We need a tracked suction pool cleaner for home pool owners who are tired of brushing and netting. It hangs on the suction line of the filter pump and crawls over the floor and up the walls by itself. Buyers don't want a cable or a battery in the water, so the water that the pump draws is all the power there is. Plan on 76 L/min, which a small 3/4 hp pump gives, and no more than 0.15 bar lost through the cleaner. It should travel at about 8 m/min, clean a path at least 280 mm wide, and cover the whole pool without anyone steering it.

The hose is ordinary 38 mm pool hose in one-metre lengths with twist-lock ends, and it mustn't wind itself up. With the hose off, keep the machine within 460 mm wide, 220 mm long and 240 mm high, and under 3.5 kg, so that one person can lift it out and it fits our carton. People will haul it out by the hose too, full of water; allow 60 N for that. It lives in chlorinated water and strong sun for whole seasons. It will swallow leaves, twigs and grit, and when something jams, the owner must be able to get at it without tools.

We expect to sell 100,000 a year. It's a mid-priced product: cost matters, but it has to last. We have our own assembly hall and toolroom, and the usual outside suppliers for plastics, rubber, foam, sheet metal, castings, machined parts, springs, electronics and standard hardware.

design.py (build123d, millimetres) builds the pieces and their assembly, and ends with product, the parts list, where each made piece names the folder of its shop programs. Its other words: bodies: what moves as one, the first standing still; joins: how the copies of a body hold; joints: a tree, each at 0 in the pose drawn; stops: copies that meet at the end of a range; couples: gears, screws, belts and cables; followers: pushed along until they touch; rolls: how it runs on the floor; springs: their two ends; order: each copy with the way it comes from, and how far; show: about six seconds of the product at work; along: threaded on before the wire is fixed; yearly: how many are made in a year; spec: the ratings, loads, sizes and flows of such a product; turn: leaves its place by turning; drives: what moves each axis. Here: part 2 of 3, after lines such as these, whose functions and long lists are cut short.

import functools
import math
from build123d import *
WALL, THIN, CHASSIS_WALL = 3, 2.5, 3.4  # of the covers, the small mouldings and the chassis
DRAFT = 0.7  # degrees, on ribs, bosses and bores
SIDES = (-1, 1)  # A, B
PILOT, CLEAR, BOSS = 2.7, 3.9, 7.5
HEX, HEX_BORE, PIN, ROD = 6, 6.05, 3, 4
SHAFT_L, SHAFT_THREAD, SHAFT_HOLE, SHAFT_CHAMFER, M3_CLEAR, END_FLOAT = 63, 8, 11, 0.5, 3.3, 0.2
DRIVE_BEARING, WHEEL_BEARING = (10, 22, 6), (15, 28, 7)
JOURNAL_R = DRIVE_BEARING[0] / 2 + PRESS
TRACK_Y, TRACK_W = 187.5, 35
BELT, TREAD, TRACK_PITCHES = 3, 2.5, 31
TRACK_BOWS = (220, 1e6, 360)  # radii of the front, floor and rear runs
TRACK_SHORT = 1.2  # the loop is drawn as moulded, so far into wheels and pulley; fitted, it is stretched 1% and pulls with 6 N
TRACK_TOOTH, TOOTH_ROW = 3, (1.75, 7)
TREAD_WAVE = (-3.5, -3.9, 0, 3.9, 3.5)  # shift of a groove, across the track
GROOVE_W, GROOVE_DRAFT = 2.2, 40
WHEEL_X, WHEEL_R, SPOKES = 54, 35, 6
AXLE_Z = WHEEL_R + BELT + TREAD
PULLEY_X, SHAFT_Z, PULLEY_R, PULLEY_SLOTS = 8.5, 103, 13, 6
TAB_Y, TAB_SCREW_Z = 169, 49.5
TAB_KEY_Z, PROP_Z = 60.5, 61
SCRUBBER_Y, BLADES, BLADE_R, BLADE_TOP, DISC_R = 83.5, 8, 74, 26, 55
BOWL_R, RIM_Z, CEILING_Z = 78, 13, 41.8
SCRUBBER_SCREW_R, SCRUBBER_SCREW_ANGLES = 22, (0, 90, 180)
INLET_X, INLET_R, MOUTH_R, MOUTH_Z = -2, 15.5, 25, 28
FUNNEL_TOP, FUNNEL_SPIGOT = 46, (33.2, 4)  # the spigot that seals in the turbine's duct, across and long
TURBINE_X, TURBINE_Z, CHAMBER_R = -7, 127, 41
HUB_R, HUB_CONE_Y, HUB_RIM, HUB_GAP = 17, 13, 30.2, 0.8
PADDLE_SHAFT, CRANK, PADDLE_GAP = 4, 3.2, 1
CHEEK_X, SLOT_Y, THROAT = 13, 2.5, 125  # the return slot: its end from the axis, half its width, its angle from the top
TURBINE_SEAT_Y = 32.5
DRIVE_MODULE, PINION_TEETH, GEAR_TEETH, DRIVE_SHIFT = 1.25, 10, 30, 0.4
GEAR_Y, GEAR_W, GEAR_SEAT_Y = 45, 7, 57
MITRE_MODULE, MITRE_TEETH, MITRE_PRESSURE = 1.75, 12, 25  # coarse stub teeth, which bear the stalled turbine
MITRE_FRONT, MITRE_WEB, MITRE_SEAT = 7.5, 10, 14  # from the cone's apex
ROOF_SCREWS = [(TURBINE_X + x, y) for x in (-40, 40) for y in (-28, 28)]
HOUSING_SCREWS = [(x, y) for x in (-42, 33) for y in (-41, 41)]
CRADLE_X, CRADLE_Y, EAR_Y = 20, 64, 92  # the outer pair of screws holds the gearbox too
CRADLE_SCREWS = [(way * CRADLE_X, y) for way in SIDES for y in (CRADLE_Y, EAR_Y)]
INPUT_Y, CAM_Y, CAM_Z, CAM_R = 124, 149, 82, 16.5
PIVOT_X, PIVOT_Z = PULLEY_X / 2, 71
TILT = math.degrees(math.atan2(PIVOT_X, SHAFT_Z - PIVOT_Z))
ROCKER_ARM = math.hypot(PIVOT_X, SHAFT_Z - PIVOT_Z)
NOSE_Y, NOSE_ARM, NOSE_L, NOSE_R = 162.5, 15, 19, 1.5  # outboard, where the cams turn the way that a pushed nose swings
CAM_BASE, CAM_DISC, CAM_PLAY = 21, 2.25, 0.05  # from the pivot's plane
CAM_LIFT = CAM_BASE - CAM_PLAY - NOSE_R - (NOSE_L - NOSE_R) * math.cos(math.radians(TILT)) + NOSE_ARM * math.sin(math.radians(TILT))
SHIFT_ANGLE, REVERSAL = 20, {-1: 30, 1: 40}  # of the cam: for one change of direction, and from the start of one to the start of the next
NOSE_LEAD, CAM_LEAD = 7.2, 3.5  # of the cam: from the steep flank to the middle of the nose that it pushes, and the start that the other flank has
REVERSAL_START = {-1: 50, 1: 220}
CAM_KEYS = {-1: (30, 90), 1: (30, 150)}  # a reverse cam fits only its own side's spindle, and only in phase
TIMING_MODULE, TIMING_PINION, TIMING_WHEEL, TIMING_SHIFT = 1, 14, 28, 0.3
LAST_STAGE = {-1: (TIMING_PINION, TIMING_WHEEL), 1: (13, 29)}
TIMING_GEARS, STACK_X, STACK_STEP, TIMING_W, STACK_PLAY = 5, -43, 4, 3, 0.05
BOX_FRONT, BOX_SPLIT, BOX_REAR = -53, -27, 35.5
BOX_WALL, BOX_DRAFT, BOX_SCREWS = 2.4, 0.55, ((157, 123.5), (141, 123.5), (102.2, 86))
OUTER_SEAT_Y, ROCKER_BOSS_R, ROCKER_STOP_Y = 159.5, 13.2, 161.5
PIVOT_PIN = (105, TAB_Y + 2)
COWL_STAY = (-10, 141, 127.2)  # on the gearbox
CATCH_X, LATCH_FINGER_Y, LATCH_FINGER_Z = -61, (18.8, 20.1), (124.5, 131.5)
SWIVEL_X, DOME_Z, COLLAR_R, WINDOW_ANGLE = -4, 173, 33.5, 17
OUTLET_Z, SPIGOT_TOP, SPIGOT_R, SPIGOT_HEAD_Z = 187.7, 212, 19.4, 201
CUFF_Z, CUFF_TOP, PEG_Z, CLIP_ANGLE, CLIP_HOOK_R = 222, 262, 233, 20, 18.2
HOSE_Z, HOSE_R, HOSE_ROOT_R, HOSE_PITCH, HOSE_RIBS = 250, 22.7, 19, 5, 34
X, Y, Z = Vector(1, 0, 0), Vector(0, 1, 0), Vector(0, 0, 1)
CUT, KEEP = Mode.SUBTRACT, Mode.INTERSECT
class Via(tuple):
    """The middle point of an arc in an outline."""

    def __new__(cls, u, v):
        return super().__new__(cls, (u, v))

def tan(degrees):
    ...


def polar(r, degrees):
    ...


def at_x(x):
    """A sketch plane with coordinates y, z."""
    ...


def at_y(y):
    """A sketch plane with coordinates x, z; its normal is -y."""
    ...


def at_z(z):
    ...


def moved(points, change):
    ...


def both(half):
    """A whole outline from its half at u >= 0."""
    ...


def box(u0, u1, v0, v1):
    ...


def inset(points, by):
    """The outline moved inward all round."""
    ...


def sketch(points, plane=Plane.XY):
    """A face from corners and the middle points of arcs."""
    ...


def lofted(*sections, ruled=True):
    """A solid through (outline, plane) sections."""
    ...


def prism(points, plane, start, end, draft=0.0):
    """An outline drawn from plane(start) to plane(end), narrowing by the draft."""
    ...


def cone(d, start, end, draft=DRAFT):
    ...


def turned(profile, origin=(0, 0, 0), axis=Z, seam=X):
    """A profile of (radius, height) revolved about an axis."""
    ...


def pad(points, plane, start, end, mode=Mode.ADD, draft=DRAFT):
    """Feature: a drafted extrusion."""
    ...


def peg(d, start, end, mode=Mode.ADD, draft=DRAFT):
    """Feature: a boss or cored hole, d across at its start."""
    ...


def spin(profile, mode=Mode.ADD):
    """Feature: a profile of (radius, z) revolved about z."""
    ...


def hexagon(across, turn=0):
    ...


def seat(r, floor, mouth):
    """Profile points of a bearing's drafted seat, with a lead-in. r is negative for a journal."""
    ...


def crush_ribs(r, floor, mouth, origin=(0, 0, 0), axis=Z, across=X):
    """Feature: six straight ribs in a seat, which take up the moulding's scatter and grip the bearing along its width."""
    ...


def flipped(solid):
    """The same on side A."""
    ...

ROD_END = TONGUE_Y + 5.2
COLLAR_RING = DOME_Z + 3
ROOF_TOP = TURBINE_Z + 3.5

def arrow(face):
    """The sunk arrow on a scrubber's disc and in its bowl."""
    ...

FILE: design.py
@functools.cache
def track_path():
    """The track's inner face, from the pulley on: centre, radius, first angle and sweep of each arc. The floor run is as good as straight."""
    rounds = [(Vector(PULLEY_X, SHAFT_Z - TRACK_SHORT), PULLEY_R), *((Vector(way * (WHEEL_X - TRACK_SHORT), AXLE_Z), WHEEL_R) for way in SIDES)]
    circles = []
    for (a, ra), (b, rb), bow in zip(rounds, rounds[1:] + rounds[:1], TRACK_BOWS):
        d, way = (b - a).length, (b - a).normalized()
        along = (d**2 + (bow - ra) ** 2 - (bow - rb) ** 2) / (2 * d)
        circles += [(a, ra), (a + way * along + Z.cross(way) * math.sqrt((bow - ra) ** 2 - along**2), bow)]
    meets = [math.atan2(*tuple((a - b) / (rb - ra))[1::-1]) for (a, ra), (b, rb) in zip(circles[-1:] + circles, circles)]
    return [(centre, r, meets[k], (meets[(k + 1) % len(meets)] - meets[k]) % math.tau) for k, (centre, r) in enumerate(circles)]


def track_length():
    return sum(sweep * (r + BELT / 2) for _, r, _, sweep in track_path())


def on_track(s, out):
    """A frame s along the belt's middle from the pulley's top, and out from its inner face: x runs with the track, z looks outward."""
    s = (s + (math.pi / 2 - track_path()[0][2]) * (PULLEY_R + BELT / 2)) % track_length()
    for centre, r, start, sweep in track_path():
        if s <= sweep * (r + BELT / 2) + 1e-6:
            u, v = polar(1, math.degrees(start + s / (r + BELT / 2)))
            return Plane((centre.X + (r + out) * u, 0, centre.Y + (r + out) * v), (-v, 0, u), (u, 0, v))
        s -= sweep * (r + BELT / 2)


def track_band(out):
    """All that lies within the track's inner face, grown by out."""
    points = []
    for centre, r, start, sweep in track_path():
        a, b = (tuple(centre + Vector(polar(r + out, math.degrees(start + sweep * f))))[:2] for f in (0, 0.5))
        points += [a] if r == TRACK_BOWS[1] else [a, Via(*b)]
    return prism(points, at_y, -TRACK_W / 2, TRACK_W / 2)


def tread_groove(frame):
    """One wavy groove."""
    def section(out):
        half = GROOVE_W / 2 + out * tan(GROOVE_DRAFT)
        flank = lambda way: [(Via if k % 2 else lambda *p: p)(TREAD_WAVE[k] + way * half, (TRACK_W + 1) * (k / 4 - 0.5)) for k in range(5)]
        return flank(-1) + flank(1)[::-1], frame.offset(out)
    return lofted(section(-1.1), section(TREAD + 0.3))


def track_tooth(n, side):
    frame = on_track((n + (side < 0) / 2) * track_length() / TRACK_PITCHES, 0)
    return frame.location * prism(both([(1.9, 0.6), (0.9, -TRACK_TOOTH)]), at_y, -side * TOOTH_ROW[0], -side * TOOTH_ROW[1])


@functools.cache
def make_track():
    pitch = track_length() / TRACK_PITCHES
    with BuildPart() as track:
        add(track_band(BELT + TREAD))
        add([tread_groove(on_track((n + 0.85) * pitch, BELT)) for n in range(TRACK_PITCHES)], mode=CUT)
        add(track_band(BELT))
        add(track_band(0), mode=CUT)
        add([track_tooth(n, side) for n in range(TRACK_PITCHES) for side in SIDES])
    return track.part


OUTPUT_END = INPUT_Y + MITRE_WEB + SHAFT_L
PULLEY_SPAN = (171.5, 203)
BUSH_FLANGE = 2


def make_output_bush():
    """It carries the steel shaft in the outer bearing, so that the shaft bears the track's pull"""
    with BuildPart() as bush:
        peg(12, (0, 0, 0), (0, 0, BUSH_FLANGE), draft=0)
        journal(0, -DRIVE_BEARING[2])
        hex_bore(-DRIVE_BEARING[2], BUSH_FLANGE)
    return bush.part


def pulley_slot(turn, start, end):
    return Rot(0, 0, turn) * prism([(9.3, -1.7), (14, -2.8), (14, 2.8), (9.3, 1.7)], at_z, start, end, DRAFT)


def pulley_pocket(turn):
    """A pocket of the outer row; it flares for the slides of the mould"""
    low, high = TRACK_Y + 1.25, PULLEY_SPAN[1] - 5
    return Rot(0, 0, turn) * lofted((box(-4.1, 4.1, low, high), at_x(14)), (box(-1.4, 1.4, low + 0.2, high - 0.2), at_x(9.6)))


def make_pulley():
    """About z, with z as the product's y on side B."""
    (y0, y1), web, r, hub = PULLEY_SPAN, TRACK_Y, PULLEY_R, OUTER_SEAT_Y + DRIVE_BEARING[2] + BUSH_FLANGE + END_FLOAT
    with BuildPart() as pulley:
        spin([(r - 1.8, y0), (r - 0.35, y0), (r, web), (r - 0.35, y1), (r - 1.8, y1), (r - 2, web + 1.25), (8.6, web + 1.25), (8.45, y1 - 4), (7.2, y1 - 4), (7.05, web + 1.25), (5.4, web + 1.25), (5.2, OUTPUT_END + THIN), (0, OUTPUT_END + THIN),
              (0, hub), (5.6, hub), (5.9, web - 1.25), (r - 2, web - 1.25)])
        for k in range(3):
            add(Rot(0, 0, 120 * k + 30) * prism([(4.5, -0.9), (12, -1.6), (12, 1.6), (4.5, 0.9)], at_z, web, y1 - 0.5, DRAFT))
        for k in range(PULLEY_SLOTS):
            add(pulley_slot(60 * k + 30, y0 - 0.1, web - 1.25), mode=CUT)
            add(pulley_pocket(60 * k), mode=CUT)
        hex_socket(hub, OUTPUT_END)
        peg(M3_CLEAR, (0, 0, OUTPUT_END), (0, 0, y1), CUT, 0)
    return pulley.part


# ---------------------------------------------------------------- scrubbers

SCRUBBER_SEATS = (CEILING_Z - THIN, SHAFT_Z - MITRE_SEAT - DRIVE_BEARING[2])
DISC_DRIVE, DISC_FOOT, DISC_WEB = 24, 9, SHAFT_Z - MITRE_WEB - SHAFT_L


def disc_barb(gap):
    """The soft rotor snaps over this collar on the disc's hexagon"""
    return lofted(*((hexagon(DISC_DRIVE + over + gap), at_z(DISC_FOOT + z)) for over, z in ((-0.3, -gap), (1, 2), (0.98, 3 + gap / 2))))


def make_scrubber():
    blade = [(15, BLADE_TOP), (15, 4.5), (60, 7), Via(70, 10.5), (BLADE_R - 0.2, 18.5), (BLADE_R, BLADE_TOP)]
    fins = [Solid.make_loft([sketch(blade, Plane((0, side * 1.1, 0), X, (0, -1, side * 0.025))).outer_wire() for side in SIDES], True),
            lofted(([(15, -4.5), (54, -3.2), Via(57, 0), (54, 3.2), (15, 4.5)], at_z(BLADE_TOP)), ([(15, -2.4), (30, -1.4), Via(31, 0), (30, 1.4), (15, 2.4)], at_z(8)))]
    with BuildPart() as scrubber:
        spin([(0, 2.5), (9.5, 2.5), (10.5, 3.7), (14, 3.8), Via(17.6, 5.3), (19, 9), (19.5, BLADE_TOP), (0, BLADE_TOP)])
        add([Rot(0, 0, 360 / BLADES * k) * fin for k in range(BLADES) for fin in fins])
        split(bisect_by=at_z(BLADE_TOP - 0.1), keep=Keep.BOTTOM)
        pad(hexagon(DISC_DRIVE - 0.06), at_z, BLADE_TOP, DISC_FOOT - 1, CUT)
        add(disc_barb(0.1), mode=CUT)
    return scrubber.part


def make_scrubber_disc():
    low, z = SCRUBBER_SEATS[0], BLADE_TOP
    with BuildPart() as disc:
        spin([(0, z), (33, z), (35, z + 1.5), (53, z + 4.5), (DISC_R, z + 6), (DISC_R - 0.1, z + 9), (DISC_R - 2.2, z + 9), (DISC_R - 2.5, z + 7), (34, z + 4), (32, z + THIN), (0, z + THIN)])
        pad(hexagon(DISC_DRIVE), at_z, z, DISC_FOOT)
        add(disc_barb(0))
        pad(hexagon(DISC_DRIVE - 4.6), at_z, z + THIN, DISC_FOOT + THIN, CUT)
        spin([(0, DISC_FOOT + 1), (6.7, DISC_FOOT + 1), (6.3, low - END_FLOAT), (JOURNAL_R, low - END_FLOAT), (JOURNAL_R, low + 5.5), (4.5, low + 6), (0, low + 6)])
        hex_socket(low + 6, DISC_WEB)
        peg(M3_CLEAR, (0, 0, DISC_WEB), (0, 0, DISC_WEB - THIN), CUT, 0)
        peg(7.6, (0, 0, DISC_FOOT), (0, 0, DISC_WEB - THIN), CUT, 0.55)
        between = Rot(0, 0, 180 / BLADES)
        add(between * turned([(0, z), (4.4, z), (3.25, z + 1), (3.25, z + THIN), (0, z + THIN)], (SCRUBBER_SCREW_R + 1.5, 0, 0)), mode=CUT)
        add(between * arrow(Plane((-48, 0, z + 3.7), (-6, 0, 1), (1, 0, 6))), mode=CUT)
    return disc.part


def make_scrubber_housing():
    (low, high), r, w = SCRUBBER_SEATS, DRIVE_BEARING[1] / 2, DRIVE_BEARING[2]
    with BuildPart() as housing:
        spin([(27, low), (27, CEILING_Z), (14.1, CEILING_Z), (13.3, high + w), *seat(r, high, high + w)[::-1], (9.6, high), (10, low + w), *seat(r, low + w, low)])
        crush_ribs(r, high, high + w)
        crush_ribs(r, low + w, low)
        for a in SCRUBBER_SCREW_ANGLES:
            peg(CLEAR, (*polar(SCRUBBER_SCREW_R, a), low - 1), (*polar(SCRUBBER_SCREW_R, a), CEILING_Z + 1), CUT, 0)
    return housing.part


# ---------------------------------------------------------------- gears, shafts and bearings

PRESSURE = math.radians(20)
BACKLASH = 0.08  # modules, off each tooth


def gear_outline(module, teeth, shift):
    """Involute teeth, the first on +x."""
    pitch = module * teeth / 2
    base, tip, root = pitch * math.cos(PRESSURE), pitch + module * (0.9 + shift), pitch - module * (1.25 - shift)
    involute = lambda r: math.sqrt((r / base) ** 2 - 1) - math.acos(base / r)
    half = lambda r: math.degrees((math.pi / 2 + 2 * shift * math.tan(PRESSURE) - BACKLASH) / teeth + involute(pitch) - involute(r))
    start = max(base, root)
    middle = start + (tip - start) * 0.45
    points = []
    for k in range(teeth):
        flank = lambda way: [*([polar(root, 360 / teeth * k + way * (half(start) + 0.8))] if start > root + 0.1 else []), polar(start, 360 / teeth * k + way * half(start)),
                             Via(*polar(middle, 360 / teeth * k + way * half(middle))), polar(tip, 360 / teeth * k + way * half(tip))]
        points += flank(-1) + flank(1)[::-1]
    return points


def teeth(module, count, shift, start, end):
    """Feature: a spur gear's face."""
    extrude(sketch(gear_outline(module, count, shift), at_z(start)), end - start, dir=Z)


def hex_bore(start, end, across=HEX_BORE):
    """Feature: the bore for a hexagon, with a lead-in at its start."""
    way = math.copysign(1, end - start)
    pad(hexagon(across), at_z, start, end, CUT, 0)
    pad(hexagon(across + 0.6), at_z, start, start + way * 0.5, CUT, 35)


def hex_socket(mouth, floor):
    """Feature: a drafted socket for a shaft's end, which a screw draws against its floor."""
    way = math.copysign(1, mouth - floor)
    pad(hexagon(HEX_BORE), at_z, floor, floor + way * 3, CUT, 0)
    pad(hexagon(HEX_BORE), at_z, floor + way * 3, mouth, CUT, -0.55)
    pad(hexagon(HEX_BORE + 0.7), at_z, mouth, mouth - way * 0.5, CUT, 35)


def journal(start, end):
    """Feature: the seat of a drive bearing, chamfered at its end."""
    r, lead = JOURNAL_R, math.copysign(0.4, end - start)
    spin([(0, start), (r, start), (r, end - lead), (r - 0.4, end), (0, end)])


def mitre_blank(journal_end):
    """Its cone's apex is the origin, and its back looks along +z."""
    cone_angle, pitch = math.pi / 4, MITRE_MODULE * MITRE_TEETH / 2
    slant = pitch / math.sin(cone_angle)
    base = math.asin(math.sin(cone_angle) * math.cos(math.radians(MITRE_PRESSURE)))
    tip, root = cone_angle + math.atan(0.9 * MITRE_MODULE / slant), cone_angle - math.atan(1.1 * MITRE_MODULE / slant)
    involute = lambda a: math.acos(math.cos(a) / math.cos(base)) / math.sin(base) - math.acos(math.tan(base) / math.tan(a))
    half = lambda a: math.degrees((math.pi / 2 - BACKLASH) / MITRE_TEETH + involute(cone_angle) - involute(a))
    middle, points = base + (tip - base) * 0.45, []
    for k in range(MITRE_TEETH):
        turn = 360 / MITRE_TEETH * k
        flank = lambda way: [polar(math.tan(root), turn + way * (half(base + 1e-9) + 0.6)), polar(math.tan(base), turn + way * half(base + 1e-9)),
                             Via(*polar(math.tan(middle), turn + way * half(middle))), polar(math.tan(tip), turn + way * half(tip))]
        points += flank(-1) + flank(1)[::-1]
    back = MITRE_SEAT - 1
    with BuildPart() as gear:
        add(lofted(*((moved(points, lambda u, v: (u * z, v * z)), at_z(z)) for z in (4.5, back + 1))))
        spin([(0, MITRE_FRONT), (4.8, MITRE_FRONT), (7.1, 5.2), (11.25, 8.8), (11.3, back), (0, back)], KEEP)
        peg(13, (0, 0, back), (0, 0, MITRE_SEAT), draft=5)
        journal(MITRE_SEAT, journal_end)
    return gear.part


MITRE_END = MITRE_SEAT + DRIVE_BEARING[2]
END_MITRE_END = INPUT_Y - SCRUBBER_Y - MITRE_END - 0.1  # on the transfer shaft it backs the scrubber's driver


def make_mitre_gear():
    """For the middle of a shaft."""
    with BuildPart() as gear:
        add(mitre_blank(MITRE_END))
        hex_bore(MITRE_END, MITRE_FRONT)
    return gear.part


def make_end_mitre():
    """For the end of a shaft, to which its web is screwed."""
    with BuildPart() as gear:
        add(mitre_blank(END_MITRE_END))
        hex_socket(END_MITRE_END, MITRE_WEB)
        peg(M3_CLEAR, (0, 0, MITRE_WEB), (0, 0, MITRE_FRONT), CUT, 0)
    return gear.part


# Lengths of tube keep the sliding mitres back against their bearings.
TUBE_D, TUBE_WALL = 9, 0.9
INPUT_SPACER = (END_FLOAT / 2 - MITRE_FRONT, PULLEY_X + MITRE_FRONT - END_FLOAT / 2)
TRANSFER_SPACER = (GEAR_SEAT_Y + DRIVE_BEARING[2] + END_FLOAT / 2, SCRUBBER_Y + MITRE_FRONT - END_FLOAT / 2)


def mitre_spacer(ends):
    with BuildPart() as spacer:
        spin(box(TUBE_D / 2 - TUBE_WALL, TUBE_D / 2, 0, span(ends)))
    return spacer.part


def make_input_spacer():
    return mitre_spacer(INPUT_SPACER)


def make_transfer_spacer():
    return mitre_spacer(TRANSFER_SPACER)


PINION_HEX, PINION_FOOT, PINION_SCREW_Y = 8, TURBINE_SEAT_Y - 8, TURBINE_SEAT_Y + 3.5


def pinion_shank(gap):
    return prism(hexagon(PINION_HEX + gap), at_z, TURBINE_SEAT_Y, PINION_FOOT, 0.55)


def make_turbine_pinion():
    """About z, outward from the turbine's middle. Its shank is screwed into the hub, with the bearing between them."""
    neck, face = TURBINE_SEAT_Y + DRIVE_BEARING[2] + 0.1, GEAR_Y - 0.5
    with BuildPart() as pinion:
        teeth(DRIVE_MODULE, PINION_TEETH, DRIVE_SHIFT, face, face + GEAR_W + 1)
        peg(11.3, (0, 0, face), (0, 0, neck), draft=0.55)
        journal(neck, TURBINE_SEAT_Y)
        add(pinion_shank(0))
        peg(7.2, (0, 0, face + GEAR_W + 1), (0, 0, PINION_SCREW_Y), CUT, 0.55)
        peg(CLEAR + 0.1, (0, 0, PINION_FOOT), (0, 0, PINION_SCREW_Y), CUT, 0.55)
    return pinion.part


TRANSFER_SHAFT_Y = INPUT_Y - MITRE_WEB - SHAFT_L


def make_transfer_gear():
    bearing, web = GEAR_SEAT_Y - GEAR_Y, TRANSFER_SHAFT_Y - GEAR_Y
    with BuildPart() as gear:
        teeth(DRIVE_MODULE, GEAR_TEETH, -DRIVE_SHIFT, 0, GEAR_W)
        peg(28, (0, 0, GEAR_W), (0, 0, THIN), CUT, 2)
        peg(13.2, (0, 0, THIN), (0, 0, bearing - END_FLOAT))
        journal(bearing - END_FLOAT, bearing + DRIVE_BEARING[2])
        hex_socket(bearing + DRIVE_BEARING[2], web)
        peg(M3_CLEAR, (0, 0, web), (0, 0, web - THIN), CUT, 0)
        peg(7.2, (0, 0, 0), (0, 0, web - THIN), CUT)
    return gear.part


def make_input_pinion():
    """Its sleeve carries the reverse mitre's thrust to the front bearing."""
    face, sleeve = TIMING_W + 1.3, -MITRE_END - 0.1 - (STACK_X - 1)
    with BuildPart() as pinion:
        teeth(TIMING_MODULE, TIMING_PINION, TIMING_SHIFT, 0, face)
        journal(0, -DRIVE_BEARING[2])
        spin([(3.5, face), (5, face), (4.72, sleeve), (3.78, sleeve)])
        hex_bore(-DRIVE_BEARING[2], face)
    return pinion.part


TIMING_FACE = 2 * STACK_STEP - 0.5


def timing_gear(pinion):
    """The hubs on one pin run end to end, and back the forward cam."""
    with BuildPart() as gear:
        teeth(TIMING_MODULE, TIMING_WHEEL, -TIMING_SHIFT, 0, TIMING_W)
        teeth(TIMING_MODULE, pinion, TIMING_SHIFT, TIMING_W, TIMING_FACE)
        peg(6, (0, 0, TIMING_FACE), (0, 0, 2 * STACK_STEP - STACK_PLAY), draft=0)
        peg(PIN + 0.2, (0, 0, 0), (0, 0, 2 * STACK_STEP), CUT, 0)
    return gear.part


def make_timing_gear():
    return timing_gear(TIMING_PINION)


def make_last_timing_gear():
    return timing_gear(LAST_STAGE[1][0])


def shaft(length):
    """Hexagon bar with chamfered ends."""
    end = HEX / 2 - SHAFT_CHAMFER
    with BuildPart() as bar:
        with BuildSketch():
            RegularPolygon(HEX / 2, 6, major_radius=False)
        extrude(amount=length)
        spin([(0, 0), (end, 0), (end + 2, 2), (end + 2, length - 2), (end, length), (0, length)], KEEP)
    return bar.part


INPUT_SEATS = (STACK_X - 7, PULLEY_X + MITRE_END)
INPUT_SHAFT = STACK_PIN = (BOX_FRONT + BOX_WALL + 0.3, BOX_REAR - BOX_WALL - 0.3)  # they lie captive between the gearbox's ends


def span(ends):
    return ends[1] - ends[0]


def make_input_shaft():
    return shaft(span(INPUT_SHAFT))


def make_drive_shaft():
    """The transfer, scrubber and output shafts are alike."""
    tapped = [(0, 0), (1.6, 0), (1.5, 0.1), (1.5, SHAFT_THREAD), (1.25, SHAFT_THREAD), (1.25, SHAFT_HOLE - 0.75), (0, SHAFT_HOLE)]  # M3
    with BuildPart() as bar:
        add(shaft(SHAFT_L))
        spin(tapped, CUT)
        spin([(r, SHAFT_L - z) for r, z in tapped], CUT)
    return bar.part


def round_pin(d, length):
    with BuildPart() as pin:
        peg(d, (0, 0, 0), (0, 0, length), draft=0)
    return pin.part


def make_stack_pin():
    return round_pin(PIN, span(STACK_PIN))


SPACER_D, STACK_SPACER = 6, (STACK_X + (TIMING_GEARS + 1) * STACK_STEP, BOX_REAR - 8.75)


def make_stack_spacer():
    """It keeps the timing gears in their places on the first pin."""
    with BuildPart() as spacer:
        spin(box(PIN / 2 + 0.1, SPACER_D / 2, 0, span(STACK_SPACER)))
    return spacer.part


def make_pivot_pin():
    return round_pin(PIN, span(PIVOT_PIN))


def make_hinge_rod():
    return round_pin(ROD, 2 * ROD_END)


def bearing_ring(size, outer):
    bore, outside, w = size[0] / 2, size[1] / 2, size[2]
    with BuildPart() as ring:
        if outer:
            spin([(bore + 2.05, 0.8), (outside - 1.8, 0.8), (outside - 1.8, 0), (outside - 0.3, 0), (outside, 0.3), (outside, w - 0.3), (outside - 0.3, w), (outside - 1.8, w), (outside - 1.8, w - 0.8), (bore + 2.05, w - 0.8)])
        else:
            spin(box(bore, bore + 2, 0, w))
    return ring.part


def screw(d, length, head, high, point):
    """A pan-head screw with a cross recess."""
    r = head / 2
    with BuildPart() as part:
        spin([(0, -length), (d * 0.1 if point > 1 else d * 0.38, -length), (d / 2, point - length), (d / 2, 0), (r, 0), (r, high * 0.5), Via(r * 0.72, high * 0.87), (r * 0.3, high), (0, high)])
        for turn in (0, 90):
            add(Rot(0, 0, turn) * prism(both([(r * 0.62, high + 0.1), (r * 0.15, high * 0.3)]), at_y, -0.4, 0.4), mode=CUT)
    return part.part


def make_screw(length):
    return screw(3.5, length, 6.6, 2.9, 2.8)


def make_shaft_screw():
    return screw(3, 8, 5.6, 2.4, 0.36)


# ---------------------------------------------------------------- turbine

HUB_SCREW_R, HUB_FLOOR, HUB_SCREW_Z, HUB_BOSS, HUB_JOINT = 11, 5.8, 8, 7, 3
HUB_RIM_Y = HUB_CONE_Y + HUB_RIM - HUB_R
PADDLE_LAND = 10.4  # from here to the hub's outside


def hub_pockets(t):
    """They keep the wall even behind the paddles' bearings, grown by t."""
    return [Rot(0, 0, 90 * k) * prism(inset(box(12.2, 14.4, -1.7, 1.7), -t), at_z, HUB_SCREW_Z, 4.2 - t, 1) for k in range(4)]


def make_hub_half():
    """About z, outward from the middle. Each half takes the other's screw in a long boss; the bosses stop the paddles' cranks."""
    inside, rim = HUB_R - 2.2, HUB_RIM_Y + 1.4
    with BuildPart() as hub:
        spin([(inside, 0), (HUB_R - 0.2, 0), (HUB_R, HUB_CONE_Y), (HUB_RIM, HUB_RIM_Y), (HUB_RIM + 0.05, rim), (HUB_RIM - 1.7, rim), (inside, HUB_CONE_Y + 0.9), (inside - 0.15, HUB_SCREW_Z),
              (7.3, HUB_SCREW_Z), (6.5, TURBINE_SEAT_Y), (0, TURBINE_SEAT_Y), (0, HUB_FLOOR), (inside - 0.1, HUB_FLOOR)])
        add(Rot(0, 0, 45) * pinion_shank(0.04), mode=CUT)
        spin([(0, HUB_FLOOR), (5.2, HUB_FLOOR), (5, PINION_FOOT - THIN), (3.55, PINION_FOOT - THIN), (3.45, PINION_FOOT - 9), (0, PINION_FOOT - 9)], CUT)
        peg(PILOT + 0.1, (0, 0, PINION_FOOT), (0, 0, PINION_FOOT - 9), CUT, 0.55)
        add([Rot(0, 0, 90 * k) * prism(box(PADDLE_LAND, inside + 0.5, -3.6, 3.6), at_z, HUB_FLOOR, 0, 0.55) for k in range(4)])  # long bearings for the paddles
        add(hub_pockets(0), mode=CUT)
        for way in (X, Y):
            peg(PADDLE_SHAFT + 0.3, way * -20, way * 20, CUT, 0)
        through, tapped = polar(HUB_SCREW_R, 135), polar(HUB_SCREW_R, 315)
        for turn, end in ((135, HUB_JOINT), (315, 0)):
            add(Rot(0, 0, turn) * prism(box(HUB_SCREW_R, HUB_R - 1.5, -2.6, 2.6), at_z, HUB_FLOOR, end, DRAFT))
        peg(HUB_BOSS, (*through, HUB_FLOOR), (*through, HUB_JOINT))
        peg(5.2, (*through, HUB_JOINT), (*through, HUB_JOINT + 1.4), CUT, 0)
        peg(CLEAR, (*through, 0), (*through, HUB_SCREW_Z), CUT, 0)
        peg(HUB_BOSS, (*tapped, HUB_FLOOR), (*tapped, -HUB_JOINT), draft=0.55)
        peg(5.1, (*tapped, -HUB_JOINT), (*tapped, -HUB_JOINT - 1.2), draft=3)
        peg(PILOT + 0.1, (*tapped, -HUB_JOINT - 1.2), (*tapped, HUB_FLOOR + 0.4), CUT, 0.55)
    return hub.part


CRANK_X = (4.7, 8.5)


def make_paddle_pair():
    """Along x: one paddle lies in the plane z = 0, the other in y = 0. The shaft is cranked to pass the other pair's."""
    root, r, collar = (HUB_R + 0.7, HUB_CONE_Y - 0.3), PADDLE_SHAFT / 2, PADDLE_LAND - 0.2
    tip, lag = CHAMBER_R - PADDLE_GAP, root[0] - root[1]
    corner = (lag + math.sqrt(2 * tip**2 - lag**2)) / 2
    outline = [(root[0], -root[1]), (corner, lag - corner), Via(tip, 0), (corner, corner - lag), root]
    paddle = prism(outline, at_z, -3, 3) & prism(both([(0, 1.5), (27, 1), (27, -1), (0, -1.5)]), at_x, 0, 45)
    crank = Vector(0, *polar(CRANK, 135))
    with BuildPart() as paddles:
        peg(PADDLE_SHAFT, crank - X * CRANK_X[1], crank + X * CRANK_X[1], draft=0)
        for way in SIDES:
            web = X * (way * sum(CRANK_X) / 2)
            add(turned([(0, CRANK_X[0]), (r, CRANK_X[0]), (r, collar - 1.5), (r + 1, collar - 1.4), (r + 1, collar - 0.1), (r, collar), (r, HUB_R + 2), (1.1, 28), (0, 28)], axis=X * way, seam=Y))
            peg(PADDLE_SHAFT - 0.4, web, web + crank, draft=0)
        add([paddle, Rot(90, 0, 0) * Rot(0, 0, 180) * paddle])
    return paddles.part


TURBINE = Vector(TURBINE_X, 0, TURBINE_Z)
FLANGE = box(TURBINE_X - 46, TURBINE_X + 46, -33.5, 33.5)
LIP = [(13.5, 31.2), (31.2, 30.2), Via(43.4, 0), (31.2, -30.2), (13.5, -31.2), (13.5, -32.5), (31.8, -31.4), Via(44.7, 0), (31.8, 31.4), (13.5, 32.5)]


def lips(gap):
    """The tongues that seal the chamber's joint from one bearing round to the other, or with a gap their grooves."""
    return [Pos(TURBINE_X, 0, 0) * Rot(0, 0, turn) * prism(inset(LIP, -gap), at_z, TURBINE_Z, TURBINE_Z + 1.5 + gap, 8) for turn in (0, 180)]


def chamber(t):
    """The room of the turbine and its bearings, or the outside of its wall."""
    shoulder, r, rim = TURBINE_SEAT_Y, DRIVE_BEARING[1] / 2, HUB_RIM + HUB_GAP + t
    if t:
        half = [(rim - 0.8, 31.2), (r + t, 32.6), (r + t, shoulder + 7.7), (0, shoulder + 8.4)]
    else:
        inboard = [(7, 30.2), (7, shoulder - 0.8), (9.3, shoulder - 0.7)]  # a lip each side of the bearing runs 0.4 from the rotor, and keeps water and grit from being drawn through it
        outboard = [(9.3, shoulder + 6.6), (6.05, shoulder + 6.7), (6.05, shoulder + 10)]
        half = [(rim, 28.6), *inboard, (9.3, shoulder - END_FLOAT), (r, shoulder - END_FLOAT), (r, shoulder + 6 + END_FLOAT), (9.3, shoulder + 6 + END_FLOAT), *outboard, (0, shoulder + 10)]
    half.insert(0, (rim, math.sqrt((CHAMBER_R + t) ** 2 - rim**2)))
    return turned([*half, *((u, -v) for u, v in half[::-1]), Via(CHAMBER_R + t, 0)], TURBINE, Y, Z if t else -Z)


def hub_sweep(t):
    """What the hub sweeps, with its gap, grown by t."""
    r, y = HUB_R + HUB_GAP + t, HUB_CONE_Y - (HUB_GAP + t) * tan(22.5)
    half = [(r, y), (r + 26, y + 26), (0, y + 26)]
    return turned([*half, *((u, -v) for u, v in half[::-1])], TURBINE, Y, -X)


OVER_THROAT = Vector(-X).rotate(Axis.Y, THROAT)


def cheeks(t):
    """They close the return side but for the slot of an edge-on paddle, under a funnel. With t, the hollows behind them."""
    block = prism(box(TURBINE_X + CHEEK_X + t, 60, SLOT_Y + t, 45), at_z, TURBINE_Z - CHAMBER_R - 4, TURBINE_Z + 1, 0.55)
    cheek = block.split(Plane(TURBINE + Y * SLOT_Y, z_dir=OVER_THROAT - Y).offset(-t), Keep.BOTTOM) - hub_sweep(t)
    return [cheek, flipped(cheek)]


def duct_bore():
    """It rises to the hub, under the throat and the cheeks."""
    bore = cone(2 * INLET_R + 0.8, (INLET_X, 0, FUNNEL_TOP), (INLET_X, 0, TURBINE_Z), 0.55)
    return [bore.split(Plane(TURBINE, z_dir=OVER_THROAT).offset(-WALL), Keep.BOTTOM) - hub_sweep(WALL), *(bore & hollow for hollow in cheeks(WALL))]

@functools.cache
def make_turbine_housing():
    with BuildPart() as housing:
        add(chamber(WALL))
        split(bisect_by=at_z(TURBINE_Z), keep=Keep.BOTTOM)
        add(cheeks(WALL), mode=CUT)
        pad(FLANGE, at_z, TURBINE_Z, TURBINE_Z - WALL, draft=0)
        for x, y in HOUSING_SCREWS:
            way = math.copysign(1, y)
            pad([(x - 5, way * 30), (x - 5, y), Via(x, y + way * 5), (x + 5, y), (x + 5, way * 30)], at_z, TURBINE_Z, TURBINE_Z - WALL, draft=0)
            peg(CLEAR, (x, y, TURBINE_Z + 1), (x, y, TURBINE_Z - 4), CUT, 0)
        peg(37.5, (INLET_X, 0, TURBINE_Z - 1), (INLET_X, 0, FUNNEL_TOP + 0.1), draft=0.55)
        add([chamber(0) - cheeks(0), *duct_bore()], mode=CUT)
        peg(FUNNEL_SPIGOT[0] + 0.2, (INLET_X, 0, FUNNEL_TOP), (INLET_X, 0, FUNNEL_TOP + FUNNEL_SPIGOT[1] + 0.3), CUT)
        for x, y in ROOF_SCREWS:
            peg(7.4, (x, y, TURBINE_Z + 1), (x, y, TURBINE_Z - 4), CUT, 0)
        add(lips(0))
    return housing.part


RAMP = [(6, 26.6), (14, 16.5), (29, 6.5), (44, 5.5), (44, 8.5), (30, 9.4), (16, 18.7), (8.3, 28.5)]


@functools.cache
def make_chamber_roof():
    top = ROOF_TOP
    with BuildPart() as roof:
        add(chamber(WALL))
        split(bisect_by=at_z(TURBINE_Z))
        pad(inset(FLANGE, -1), at_z, TURBINE_Z, top)
        pad(box(CATCH_X - 4.5, TURBINE_X - 45, -9, 9), at_z, TURBINE_Z, top)
        pad(box(CATCH_X, CATCH_X + 8, -3, 3), at_z, TURBINE_Z - 0.1, top + 0.1, CUT)
        peg(37, (SWIVEL_X, 0, 155), (SWIVEL_X, 0, OUTLET_Z))
        add(chamber(0), mode=CUT)
        peg(2 * INLET_R + 0.7, (SWIVEL_X, 0, 155), (SWIVEL_X, 0, OUTLET_Z + 1), CUT, 0.6)
        ramp = prism(moved(RAMP, lambda x, y: (TURBINE_X + x, y)), at_z, 168, TURBINE_Z + 0.5, 0.55)  # it turns each paddle to 76 degrees, and the funnel below it on to edge-on
        add((ramp & Pos(TURBINE) * Solid.make_sphere(CHAMBER_R + 1.2)) - hub_sweep(0))
        for x, y in ROOF_SCREWS:
            peg(CLEAR, (x, y, TURBINE_Z - 1), (x, y, top + 1), CUT, 0)
        add(lips(0.25), mode=CUT)
    return roof.part


NOSE_END = INPUT_Y - MITRE_SEAT
NOSE_SEAT_Y = NOSE_END - DRIVE_BEARING[2]


def shaft_room(t):
    """The room of a transfer shaft, or the outside of its wall, about y on side B."""
    a, b, r = GEAR_SEAT_Y, NOSE_SEAT_Y, DRIVE_BEARING[1] / 2
    if t:
        profile = [(0, 41.3), (2, 41.3), (22.8, 42.6), (22.8, 55), (r + t, 56.2), (r + t, 66), (15.2, 69), (15.2, b - 5), (r + t, b - 2.5), (r + t, NOSE_END - 0.8), (r + t - 0.6, NOSE_END), (0, NOSE_END)]
    else:
        profile = [(0, 43.3), (2, 43.3), (20.5, 44.4), (20.5, 53), (9.3, 54), (9.3, a - 0.15), (r, a), (r, a + 6.05), (9.3, a + 6.2), (9.3, 65), (12.8, 70), (12.8, b - 6), (9.3, b - 2.5), (9.3, b - 0.15), (r, b), (r, NOSE_END + 1), (0, NOSE_END + 1)]
    return turned(profile, (0, 0, 0), Y, X)


def shaft_shell(way):
    with BuildPart() as shell:
        add(shaft_room(THIN))
        split(bisect_by=Plane.XY, keep=Keep.TOP if way > 0 else Keep.BOTTOM)
        pad(both([(21.5, 47), (25, 60), (25, 97), (19, 105.55)]), at_z, 0, way * THIN, draft=0)  # its end stops the gearbox
        add(shaft_room(0), mode=CUT)
        for x, y in CRADLE_SCREWS:
            peg(CLEAR, (x, y, -4), (x, y, 4), CUT, 0)
    return shell.part


def make_shaft_cradle():
    with BuildPart() as cradle:
        add(shaft_shell(-1))
        peg(27.3, (0, SCRUBBER_Y, -20), (0, SCRUBBER_Y, -4), CUT)
    return cradle.part


def make_gear_cover():
    with BuildPart() as cover:
        add(shaft_shell(1))
        pad(box(-16.5, 16.5, 38, 53.6), at_z, 25, 14.5, CUT, 3)  # the turbine's pinion drops in here
    return cover.part


# ---------------------------------------------------------------- reversing gearboxes

STACK_CENTRES = TIMING_MODULE * (TIMING_PINION + TIMING_WHEEL) / 2


def stack_axis():
    """The first stack pin lies as far from the input shaft as from the cams."""
    a, b = Vector(INPUT_Y, SHAFT_Z), Vector(CAM_Y, CAM_Z)
    p = (a + b) / 2 + (b - a).cross(Z).normalized() * math.sqrt(STACK_CENTRES**2 - (b - a).length ** 2 / 4)
    return p.X, p.Y


STACK_Y, STACK_Z = stack_axis()
BOX_FLOOR = [(108.5, CAM_Z), Via(113.6, 69.6), (126, 64.5), (148.5, 64.5), Via(160.9, 69.6), (166, CAM_Z)]
BOX_ROOM = [*BOX_FLOOR, (166, 116), Via(165.4, 117.4), (164, 118), (112.5, 118), Via(109.7, 116.8), (108.5, 114)]
STACK_ROOM = [*BOX_FLOOR, Via(164.2, 89.8), (159, 96), (132.5, 115.5), (119, 115.5), Via(111.5, 112), (108.5, 104.5)]
EAR_Z, WEEP = SHAFT_Z + THIN, box(127, 132, 60, 66)


def box_wall(room, end, t):
    """A cup from the gearbox's split to its end, or with t = 0 the room in it."""
    floor = end + math.copysign(BOX_WALL - t, BOX_SPLIT - end)
    return lofted((inset(room, -t - (BOX_REAR - BOX_SPLIT) * tan(BOX_DRAFT)), at_x(BOX_SPLIT)), (inset(room, -t), at_x(floor)))


def oval(x, z, half, r):
    return [(x - half, z - r), (x + half, z - r), Via(x + half + r, z), (x + half, z + r), (x - half, z + r), Via(x - half - r, z)]


def box_ear(y, z, r):
    """The lug for a screw, on the gearbox's top or inner wall."""
    u, v = (0, -1) if z > SHAFT_Z else (1, 0)
    return moved([(5, -r * 0.6), (0, -r), Via(-r, 0), (0, r), (5, r * 0.6)], lambda a, b: (y + a * u - b * v, z + a * v + b * u))


def box_seats(floor, way, bearing, ends):
    """Features on a gearbox's end wall: the input bearing's seat and the sockets of the stack pins."""
    mouth = bearing + way * DRIVE_BEARING[2]
    peg(26.9, (floor, INPUT_Y, SHAFT_Z), (mouth, INPUT_Y, SHAFT_Z), draft=2.5)
    add(turned([(0, floor), (9.2, floor), (9.5, bearing), *seat(DRIVE_BEARING[1] / 2, bearing, mouth), (0, mouth)], (0, INPUT_Y, SHAFT_Z), X, Y), mode=CUT)
    crush_ribs(DRIVE_BEARING[1] / 2, bearing, mouth, (0, INPUT_Y, SHAFT_Z), X, Y)
    for (y, z), end in zip(((STACK_Y, STACK_Z), (CAM_Y, CAM_Z)), ends):
        peg(7.6, (floor, y, z), (end, y, z), draft=1.5)
        peg(PIN + 0.02, (floor, y, z), (end, y, z), CUT, -0.55)


@functools.cache
def make_gearbox_housing_b():
    with BuildPart() as housing:
        add(box_wall(BOX_ROOM, BOX_REAR, BOX_WALL))
        x, y, z = COWL_STAY
        pad(box(y - 3.8, y + 3.8, 119, z + (x - BOX_SPLIT - 2) * tan(0.55)), at_x, BOX_SPLIT, x + 4, draft=0.55)
        peg(PILOT + 0.1, COWL_STAY, (x, y, z - 8), CUT)
        for y, z in BOX_SCREWS:
            if y != COWL_STAY[1]:
                pad(box_ear(y, z, BOSS / 2), at_x, BOX_SPLIT, BOX_SPLIT + 11)
                peg(5.4, (BOX_SPLIT, y, z), (BOX_SPLIT - 1, y, z), draft=3)  # it locates the cover
            peg(PILOT + 0.15, (BOX_SPLIT - 1, y, z), (BOX_SPLIT + 12, y, z), CUT)
        for x in (-CRADLE_X, CRADLE_X):  # these ears are screwed down on the gear cover, and hold the mitres in mesh
            add(prism([(x - 4.6, 108), (x - 4.3, EAR_Y), Via(x, EAR_Y - 4.3), (x + 4.3, EAR_Y), (x + 4.6, 108)], at_z, 100, 110)
                & prism([(108, EAR_Z), (108, EAR_Z + THIN + 0.2), (EAR_Y + 4, EAR_Z + THIN), (EAR_Y - 5, EAR_Z + THIN), (EAR_Y - 5, EAR_Z)], at_x, x - 5, x + 5))
            peg(CLEAR, (x, EAR_Y, EAR_Z), (x, EAR_Y, EAR_Z + THIN), CUT, 0)
        add(box_wall(BOX_ROOM, BOX_REAR, 0), mode=CUT)
        pad(WEEP, at_x, BOX_SPLIT, BOX_SPLIT + 0.8, CUT, 0)  # it drains the box
        peg(4.4, (BOX_REAR - 1, ROCKER_STOP_Y, SHAFT_Z), (PULLEY_X + ROCKER_BOSS_R + 0.05, ROCKER_STOP_Y, SHAFT_Z))  # it sets the depth of the forward mesh
        box_seats(BOX_REAR - BOX_WALL, -1, INPUT_SEATS[1], (STACK_SPACER[1] + 0.25, PIVOT_X + CAM_BASE + CAM_DISC + CAM_PLAY))
        pad(oval(PIVOT_X, SHAFT_Z + 1, 5.5, 18), at_y, 170, 167.7, CUT, 10)
        pad(oval(PIVOT_X, SHAFT_Z, PIVOT_X + 2, 9.5), at_y, 170, 164, CUT, 0)
        peg(27.2, (0, 104, SHAFT_Z), (0, 112, SHAFT_Z), CUT, 0)
        peg(PIN + 0.06, (PIVOT_X, 100, PIVOT_Z), (PIVOT_X, 175, PIVOT_Z), CUT, 0)
    return housing.part


@functools.cache
def make_gearbox_cover_b():
    rim = (BOX_REAR - BOX_SPLIT) * tan(BOX_DRAFT) + BOX_WALL
    with BuildPart() as cover:
        add(box_wall(STACK_ROOM, BOX_FRONT, BOX_WALL))
        pad(inset(BOX_ROOM, -rim - 0.1), at_x, BOX_SPLIT, BOX_SPLIT - WALL, draft=0)
        for y, z in BOX_SCREWS:
            pad(box_ear(y, z, BOSS / 2 + 0.2), at_x, BOX_SPLIT, BOX_SPLIT - WALL, draft=0)
            peg(CLEAR, (BOX_SPLIT, y, z), (BOX_SPLIT - WALL, y, z), CUT, 0)
            if y != COWL_STAY[1]:
                peg(5.5, (BOX_SPLIT, y, z), (BOX_SPLIT - 1.05, y, z), CUT, 0)
        add(box_wall(STACK_ROOM, BOX_FRONT, 0), mode=CUT)
        peg(4.4, (BOX_SPLIT, ROCKER_STOP_Y, SHAFT_Z), (-ROCKER_BOSS_R - 0.05, ROCKER_STOP_Y, SHAFT_Z))  # it sets the depth of the reverse mesh
        box_seats(BOX_FRONT + BOX_WALL, 1, INPUT_SEATS[0], (STACK_X - STACK_PLAY, STACK_X + STACK_STEP - STACK_PLAY))
    return cover.part


def make_gearbox_housing_a():
    with BuildPart() as housing:
        add(make_gearbox_housing_b())
        mirror(about=Plane.XZ, mode=Mode.REPLACE)
    return housing.part


def make_gearbox_cover_a():
    with BuildPart() as cover:
        add(make_gearbox_cover_b())
        mirror(about=Plane.XZ, mode=Mode.REPLACE)
    return cover.part


TAB_T, TAB_BOSS, TAB_KEY_L = 4, 1.5, 2.6


def make_gearbox_tab():
    """About the screw, with +y toward the pivot. It is a moulding of its own, since it would lock the housing's mould"""
    rise = PIVOT_Z - TAB_SCREW_Z
    with BuildPart() as tab:
        pad([(-10.4, -1.5), Via(0, -10.5), (10.4, -1.5), (13.2, 16.5), Via(0, 31.5), (-13.2, 16.5)], at_z, 0, TAB_T, draft=3)
        fillet(tab.edges().group_by(Axis.Z)[-1], 2)
        peg(6.4, (0, rise, 0), (0, rise, -TAB_BOSS))
        peg(PIN + 0.06, (0, rise, -TAB_BOSS), (0, rise, PIVOT_PIN[1] - TAB_Y + 0.2), CUT, 0)
        peg(4, (0, TAB_KEY_Z - TAB_SCREW_Z, 0), (0, TAB_KEY_Z - TAB_SCREW_Z, -TAB_KEY_L), draft=1)  # it keys the tab to the side frame
        peg(7.6, (0, 0, TAB_T), (0, 0, 2), CUT, 3)
        peg(CLEAR, (0, 0, 0), (0, 0, 2), CUT, 0)
    return tab.part


ROCKER_END = 166  # it bears on the housing's wall against the mitre's thrust


def make_rocker():
    """Upright, about the pivot; y as on side B."""
    a, b, r, boss = INPUT_Y + MITRE_SEAT, OUTER_SEAT_Y, DRIVE_BEARING[1] / 2, ROCKER_BOSS_R
    middle = (a + b + 6) / 2
    with BuildPart() as rocker:
        add(turned([(0, a), (boss, a), (boss, a + 7), (9.8, a + 9.5), (9.8, b - 3.5), (boss, b - 1), (boss, ROCKER_END), (0, ROCKER_END)], (0, 0, ROCKER_ARM), Y, Z))
        shutter = moved(both([(0, 12), (10.5, 11.5), Via(22, 0), (10.5, -11.5), (0, -12)]), lambda x, z: (x, z + ROCKER_ARM))
        add(prism(shutter, at_y, ROCKER_END, ROCKER_END - 2) & prism(both([(0, ROCKER_END - 1.8), (23, ROCKER_END - 1.5), (23, ROCKER_END)]), at_z, 0, 50))  # it keeps grit out of the housing's slot
        peg(7, (0, 116.2, 0), (0, 158, 0), draft=0)
        for way in SIDES:
            pad([(122, 0), (157, 0), (NOSE_Y + 1, 10), (NOSE_Y + 1, 22), (140.5, 25), (140.5, 17.5)], at_x, 0, way * 1.7, draft=2)
            tip = way * (NOSE_L - NOSE_R)
            add(turned([(0, 0), (1.95, 0), (NOSE_R, abs(tip)), Via(NOSE_R / math.sqrt(2), abs(tip) + NOSE_R / math.sqrt(2)), (0, NOSE_L)], (0, NOSE_Y, NOSE_ARM), X * way, Z))
            add(lofted((box(NOSE_Y - 1.3, NOSE_Y + 1.3, 9.5, ROCKER_ARM - 2), at_x(0)), (box(NOSE_Y - 1, NOSE_Y + 1, NOSE_ARM - 1.1, NOSE_ARM + 1.1), at_x(way * 14.5))))
        diaphragm = [(7.2, middle - 0.9), (3.85, middle - 0.8), (3.8, middle), (3.85, middle + 0.8), (7.2, middle + 0.9)]  # it stops the grit that passes the outer bearing
        add(turned([(0, a), *seat(r, a + 6, a)[::-1], (9.4, a + 6), (7.3, a + 8.5), *diaphragm, (7.3, b - 2.5), (9.4, b), *seat(r, b, ROCKER_END), (0, ROCKER_END)], (0, 0, ROCKER_ARM), Y, Z), mode=CUT)
        crush_ribs(r, a + 6, a, (0, 0, ROCKER_ARM), Y, Z)
        crush_ribs(r, b, ROCKER_END, (0, 0, ROCKER_ARM), Y, Z)
        peg(PIN + 0.2, (0, 116, 0), (0, 158, 0), CUT, 0)
        peg(10, (-3, CAM_Y, CAM_Z - PIVOT_Z), (3, CAM_Y, CAM_Z - PIVOT_Z), CUT, 0)
    return rocker.part


def nose_angle(pushed):
    """Where a nose of the rocker meets its cam, about the cam's axis on side B."""
    tilt = math.radians(TILT if pushed else -TILT)
    return math.degrees(math.atan2(PIVOT_Z + (NOSE_L - NOSE_R) * math.sin(tilt) + NOSE_ARM * math.cos(tilt) - CAM_Z, NOSE_Y - CAM_Y))


def lobe(side, rise, fall, way):
    """Feature: a face cam's track. Its steep flank starts to throw the rocker over when the cam has turned through rise; its long one gives way from fall on."""
    low, high = nose_angle(False), nose_angle(True)
    front, back, tail_end = low - rise - NOSE_LEAD, high - fall + CAM_LEAD, low - fall - SHIFT_ANGLE + CAM_LEAD
    steps = math.ceil((front - back) / 40)
    marks = [(front + 1.5, 0), *((front + (back - front) * k / steps, CAM_LIFT) for k in range(steps)), *((back + (tail_end - back) * k / 3, CAM_LIFT * (1 - k / 3)) for k in range(4))]
    radials = [Vector(*polar(1, a if side > 0 else 180 - a)) for a, _ in marks]
    ring = turned([(12.2, -0.5 * way), (CAM_R - 0.4, -0.5 * way), (CAM_R - 0.55, (CAM_LIFT + 0.5) * way), (12.35, (CAM_LIFT + 0.5) * way)])
    add(ring & lofted(*((box(9, 20, -way, (h or -0.05) * way), Plane((0, 0, 0), u, u.cross(Z))) for u, (_, h) in zip(radials, marks))))


def cam_keys(side, start, end, gap):
    """The keys on the spindle's hexagon, or with a gap their slots."""
    return [Rot(0, 0, turn) * prism(inset(box(2.5, 3.6, -0.8, 0.8), -gap), at_z, start, end) for turn in CAM_KEYS[side]]


def meshing(driver, driver_teeth, count, toward):
    """The angle of a gear whose driver stands at that angle; toward: from the driver's axis to its own."""
    return toward + 180 - 180 / count - (driver - toward) * driver_teeth / count


HALF_MITRE = 180 / MITRE_TEETH


def stack(side):
    """y, z and angle of each timing gear, and last of the cam's wheel."""
    out, (y, z, turn), pinion = [], (side * INPUT_Y, SHAFT_Z, HALF_MITRE), TIMING_PINION
    for k in range(TIMING_GEARS + 1):
        pinion, wheel = LAST_STAGE[side] if k == TIMING_GEARS else (TIMING_PINION, TIMING_WHEEL)
        y1, z1 = (side * CAM_Y, CAM_Z) if k % 2 else (side * STACK_Y, STACK_Z)
        y, z, turn = y1, z1, meshing(turn, pinion, wheel, math.degrees(math.atan2(z1 - z, y1 - y)))
        out.append((y, z, turn))
    return out


CAM_HUB = 6.5


def forward_cam(side):
    """About z, from the foot of its lobes; it carries the last wheel of the stack and the spindle."""
    wheel, end = STACK_X + TIMING_GEARS * STACK_STEP - PIVOT_X + CAM_BASE, 2 * CAM_BASE
    with BuildPart() as cam:
        with Locations(Rot(0, 0, stack(side)[-1][2])):
            add(prism(gear_outline(TIMING_MODULE, LAST_STAGE[side][1], -TIMING_SHIFT), at_z, wheel, -CAM_DISC))
        peg(2 * CAM_R, (0, 0, 0), (0, 0, -CAM_DISC), draft=0)
        spin([(4.5, wheel), (10.5, wheel), (10.4, -CAM_DISC), (4.6, -CAM_DISC)], CUT)
        lobe(side, REVERSAL_START[side] + REVERSAL[side] - 360, REVERSAL_START[side], 1)
        peg(8.2, (0, 0, 0), (0, 0, end - CAM_HUB))
        pad(hexagon(HEX), at_z, end - CAM_HUB, end, draft=0)
        add(cam_keys(side, end - CAM_HUB, end, 0))
        spin([(0, wheel), (PIN / 2 + 0.1, wheel), (PIN / 2 + 0.1, wheel + 7), (2.05, end), (0, end)], CUT)
    return cam.part


def reverse_cam(side):
    with BuildPart() as cam:
        peg(2 * CAM_R, (0, 0, 0), (0, 0, CAM_DISC), draft=0)
        peg(11.5, (0, 0, 0), (0, 0, -CAM_HUB))
        lobe(side, REVERSAL_START[side], REVERSAL_START[side] + REVERSAL[side], -1)
        hex_bore(-CAM_HUB, 0, HEX - 0.05)
        add(cam_keys(side, -CAM_HUB, 0, 0.1), mode=CUT)
        peg(PIN + 0.2, (0, 0, 0), (0, 0, CAM_DISC), CUT, 0)
    return cam.part


def make_forward_cam_a():
    return forward_cam(-1)


def make_forward_cam_b():
    return forward_cam(1)


def make_reverse_cam_a():
    return reverse_cam(-1)


def make_reverse_cam_b():
    return reverse_cam(1)


# ---------------------------------------------------------------- swivel and hose

FLANGE_Z = OUTLET_Z + 1


def collar_window(k):
    """A window with bevelled edges."""
    outline = moved(both([(6.2, 27.5), (7.4, 28.7), (7.4, 30), (13.4, 36)]), lambda y, x: (x, y))
    return Rot(0, 0, 90 * k) * lofted(*((inset(outline, -by), at_z(z)) for z, by in ((COLLAR_RING, 0), (190.5, 0.25), (194, 3))))


def make_swivel_collar():
    r, z = COLLAR_R, DOME_Z
    with BuildPart() as collar:
        spin([(31, z), (r, z), (r - 0.05, COLLAR_RING), (r - 0.9, 189.5), (SPIGOT_R + 0.3, 195.3), (SPIGOT_R + 0.25, FLANGE_Z + 2.7), (24, FLANGE_Z + 2.7), (30.3, 188), (30.9, COLLAR_RING)])
        for k in range(4):
            add(collar_window(k), mode=CUT)
    return collar.part


def make_swivel_washer():
    with BuildPart() as washer:  # it is loaded only over the outlet's rim, on which its skirt centres it
        spin([(INLET_R + 0.2, OUTLET_Z), (18.3, OUTLET_Z), (18.5, OUTLET_Z - 4), (19.5, OUTLET_Z - 4), (19.7, OUTLET_Z), (19.7, OUTLET_Z + 0.4), (18.3, FLANGE_Z), (INLET_R + 0.2, FLANGE_Z)])
    return washer.part


def spigot_notch(k, gap):
    """One of the eight notches that key the connector, or with a gap the key in it."""
    return Rot(0, 0, 45 * k + 22.5) * lofted((inset(box(18, 21, -3.2, 3.2), gap), at_z(SPIGOT_TOP + 0.1)), (inset(box(18.8, 21, -0.8, 0.8), gap), at_z(SPIGOT_HEAD_Z + 2 + gap)))


def make_swivel_spigot():
    r = SPIGOT_R
    with BuildPart() as spigot:
        spin([(INLET_R + 0.4, FLANGE_Z), (23, FLANGE_Z), (23, FLANGE_Z + THIN), (r, FLANGE_Z + THIN), (r, 195.3), (17.7, 196.3), (17.7, SPIGOT_HEAD_Z - 0.05), (r, SPIGOT_HEAD_Z), (r - 0.15, SPIGOT_TOP - 1.2), (r - 1, SPIGOT_TOP), (INLET_R, SPIGOT_TOP)])
        for k in range(8):
            add(spigot_notch(k, 0), mode=CUT)
    return spigot.part


PEG_D, CONNECTOR_TOP = 5, 246


def make_quick_connector():
    """Its clips look along y, its two bayonet pegs along x."""
    bore, low = SPIGOT_R + 0.25, SPIGOT_HEAD_Z + 1
    clip = [(CLIP_HOOK_R, 200.8), (CLIP_HOOK_R, 200), (21, 196.8), (24.5, 196.8), (27, 204), (27.4, 222), (29, 240), (26.6, 240), (25, 219), (21.5, 219), (21.5, 216.8), (24.9, 216.8), (24.5, 204.5), (23.2, 200.8)]
    paddle = [(-5.8, 196), (5.8, 196), Via(8, 212), (8.8, 230), Via(0, 239.7), (-8.8, 230), Via(-8, 212)]
    lever = lofted(*((inset(clip, abs(x) * 0.02), at_x(x)) for x in (-9, 0, 9))) & prism(paddle, at_y, 15, 32)
    with BuildPart() as connector:
        spin([(bore + 0.2, low), (22.2, low), Via(23.1, 208), (23.2, 216), (20, 216.3), (20, 219.5), (23.2, 219.7), (23.2, CUFF_Z), (19.1, CUFF_Z), (19, CONNECTOR_TOP - 1), (18.2, CONNECTOR_TOP),
              (16.3, CONNECTOR_TOP), (16, SPIGOT_TOP + 4), (16, SPIGOT_TOP + 0.1), (bore, SPIGOT_TOP + 0.1)])
        add([Rot(0, 0, 90 * k + 45) * prism(box(22.4, 25, -8, 8), at_z, low, 216.3) for k in range(4)], mode=CUT)  # flats for the fingers
        pad(box(-4, 4, 19, 22), at_z, 216.8, 219, draft=0)
        pad(box(-4, 4, -22, -19), at_z, 216.8, 219, draft=0)
        add([lever, Rot(0, 0, 180) * lever])
        add([spigot_notch(k, 0.12) for k in (0, 3, 4, 7)])
        pad(box(-9, 9, 0.05 - CLIP_HOOK_R, CLIP_HOOK_R - 0.05), at_z, low, SPIGOT_TOP + 0.1, CUT)
        for side in SIDES:  # the slits let the mould form the hooks
            add(lofted(*((box(side * (CLIP_HOOK_R - 0.1 - abs(x) / 90), side * (19.8 + abs(x) / 90), low - 1, SPIGOT_TOP + 0.1), at_x(x)) for x in (-18, 0, 18))), mode=CUT)
        for way in SIDES:
            peg(PEG_D, (way * 18, 0, PEG_Z), (way * 22.6, 0, PEG_Z))
    return connector.part


BAYONET_TURN = 25


def bayonet_slot(t):
    """Seen along x: the peg enters at the foot and is turned to y = 0."""
    r, y = PEG_D / 2 + 0.3 + t, polar(21, BAYONET_TURN)[1]
    # The peg passes between two detents, 0.35 too close for it, into a pocket in which the hose's pull holds it
    end = [(0, PEG_Z + r), Via(-r, PEG_Z), (0, PEG_Z - r)] if t else [(5, PEG_Z + r), (1.5, PEG_Z + 2.3), Via(-r, PEG_Z), (1.5, PEG_Z - 2.3), (5, PEG_Z - r)]
    return [(y + r + 0.6, CUFF_Z + 3.5 - t), (y + r + 0.6, PEG_Z - 1), Via(y + r * 0.7, PEG_Z + r * 0.7), (y - 1, PEG_Z + r), *end, (y - r - 0.6, PEG_Z - r), (y - r - 0.6, CUFF_Z + 3.5 - t)]


def make_hose_cuff():
    with BuildPart() as cuff:
        spin([(0, CUFF_Z), (22.8, CUFF_Z), (22.8, 247), Via(25.6, 252), (26.5, CUFF_TOP - 0.5), (26, CUFF_TOP), (0, CUFF_TOP)])
        add([Rot(0, 0, 60 * k) * prism([(25.3, 250), (26.1, CUFF_TOP - 0.2), (28, CUFF_TOP - 0.2), (28, 250)], at_y, -8, 8) for k in range(6)], mode=CUT)  # flats for the fingers
        for turn in (0, 180):
            add(Rot(0, 0, turn) * (prism(bayonet_slot(1.8), at_x, 15, 27, 3) & cone(48.6, (0, 0, CUFF_Z), (0, 0, 250), 0)))
            add(Rot(0, 0, turn + BAYONET_TURN) * prism([(20, -7), (25.3, -4.5), (25.3, 4.5), (20, 7)], at_z, CUFF_Z, CUFF_Z + 3.5, 3))
        spin([(0, CUFF_Z), (19.9, CUFF_Z), (19.45, CUFF_Z + 0.8), (19.2, CONNECTOR_TOP + 0.2), (17.5, CONNECTOR_TOP + 0.2), (17.5, HOSE_Z), (HOSE_R - 0.6, HOSE_Z), (HOSE_R + 0.2, HOSE_Z + 3.5), (HOSE_R + 0.3, CUFF_TOP), (0, CUFF_TOP)], CUT)
        for turn in (0, 180):
            add(Rot(0, 0, turn) * prism(bayonet_slot(0), at_x, 28, 12), mode=CUT)
            add(Rot(0, 0, turn + BAYONET_TURN) * prism(box(15, 23.2, -3.2, 3.2), at_z, CUFF_Z, CUFF_Z + 3.6, 1), mode=CUT)
    return cuff.part


def hose_form(t):
    """The corrugated outline, t under the outer face."""
    points = [(HOSE_R - 0.7 - t, HOSE_Z), (HOSE_R + 0.15 - t, HOSE_Z + 3.6), (HOSE_R + 0.25 - t, CUFF_TOP + 2 - t * 0.7)]
    crest = HOSE_R - 0.9
    for k in range(HOSE_RIBS):
        z = CUFF_TOP + 3.2 + k * HOSE_PITCH
        points += [(HOSE_ROOT_R - t, z + 0.5 - t * 0.85), (HOSE_ROOT_R - t, z + 1.7 + t * 0.85),
                   (crest - t * 0.3, z + 2.45 + t * 0.95), Via(HOSE_R - t, z + 3.6), (crest - t * 0.3, z + 4.75 - t * 0.95)]
    return [*points[:-2], (HOSE_R - t, z + 3.6)]


def make_hose():
    with BuildPart() as hose:  # only the end of the first length
        spin([*hose_form(0), *hose_form(0.7)[::-1]])
    return hose.part


# ---------------------------------------------------------------- places

NAME = {-1: "A", 1: "B"}
DOWN = -Z


def on(origin, axis=Z, across=X, turn=0):
    """The place of a piece whose z lies along axis and whose x lies along across, turned about that axis."""
    return Plane(origin, across, axis).location * Rot(0, 0, turn)


def outward(side, x, y, z, turn=0):
    """On an axis across the machine, looking out on that side."""
    return on((x, side * y, z), Y * side, X, turn)
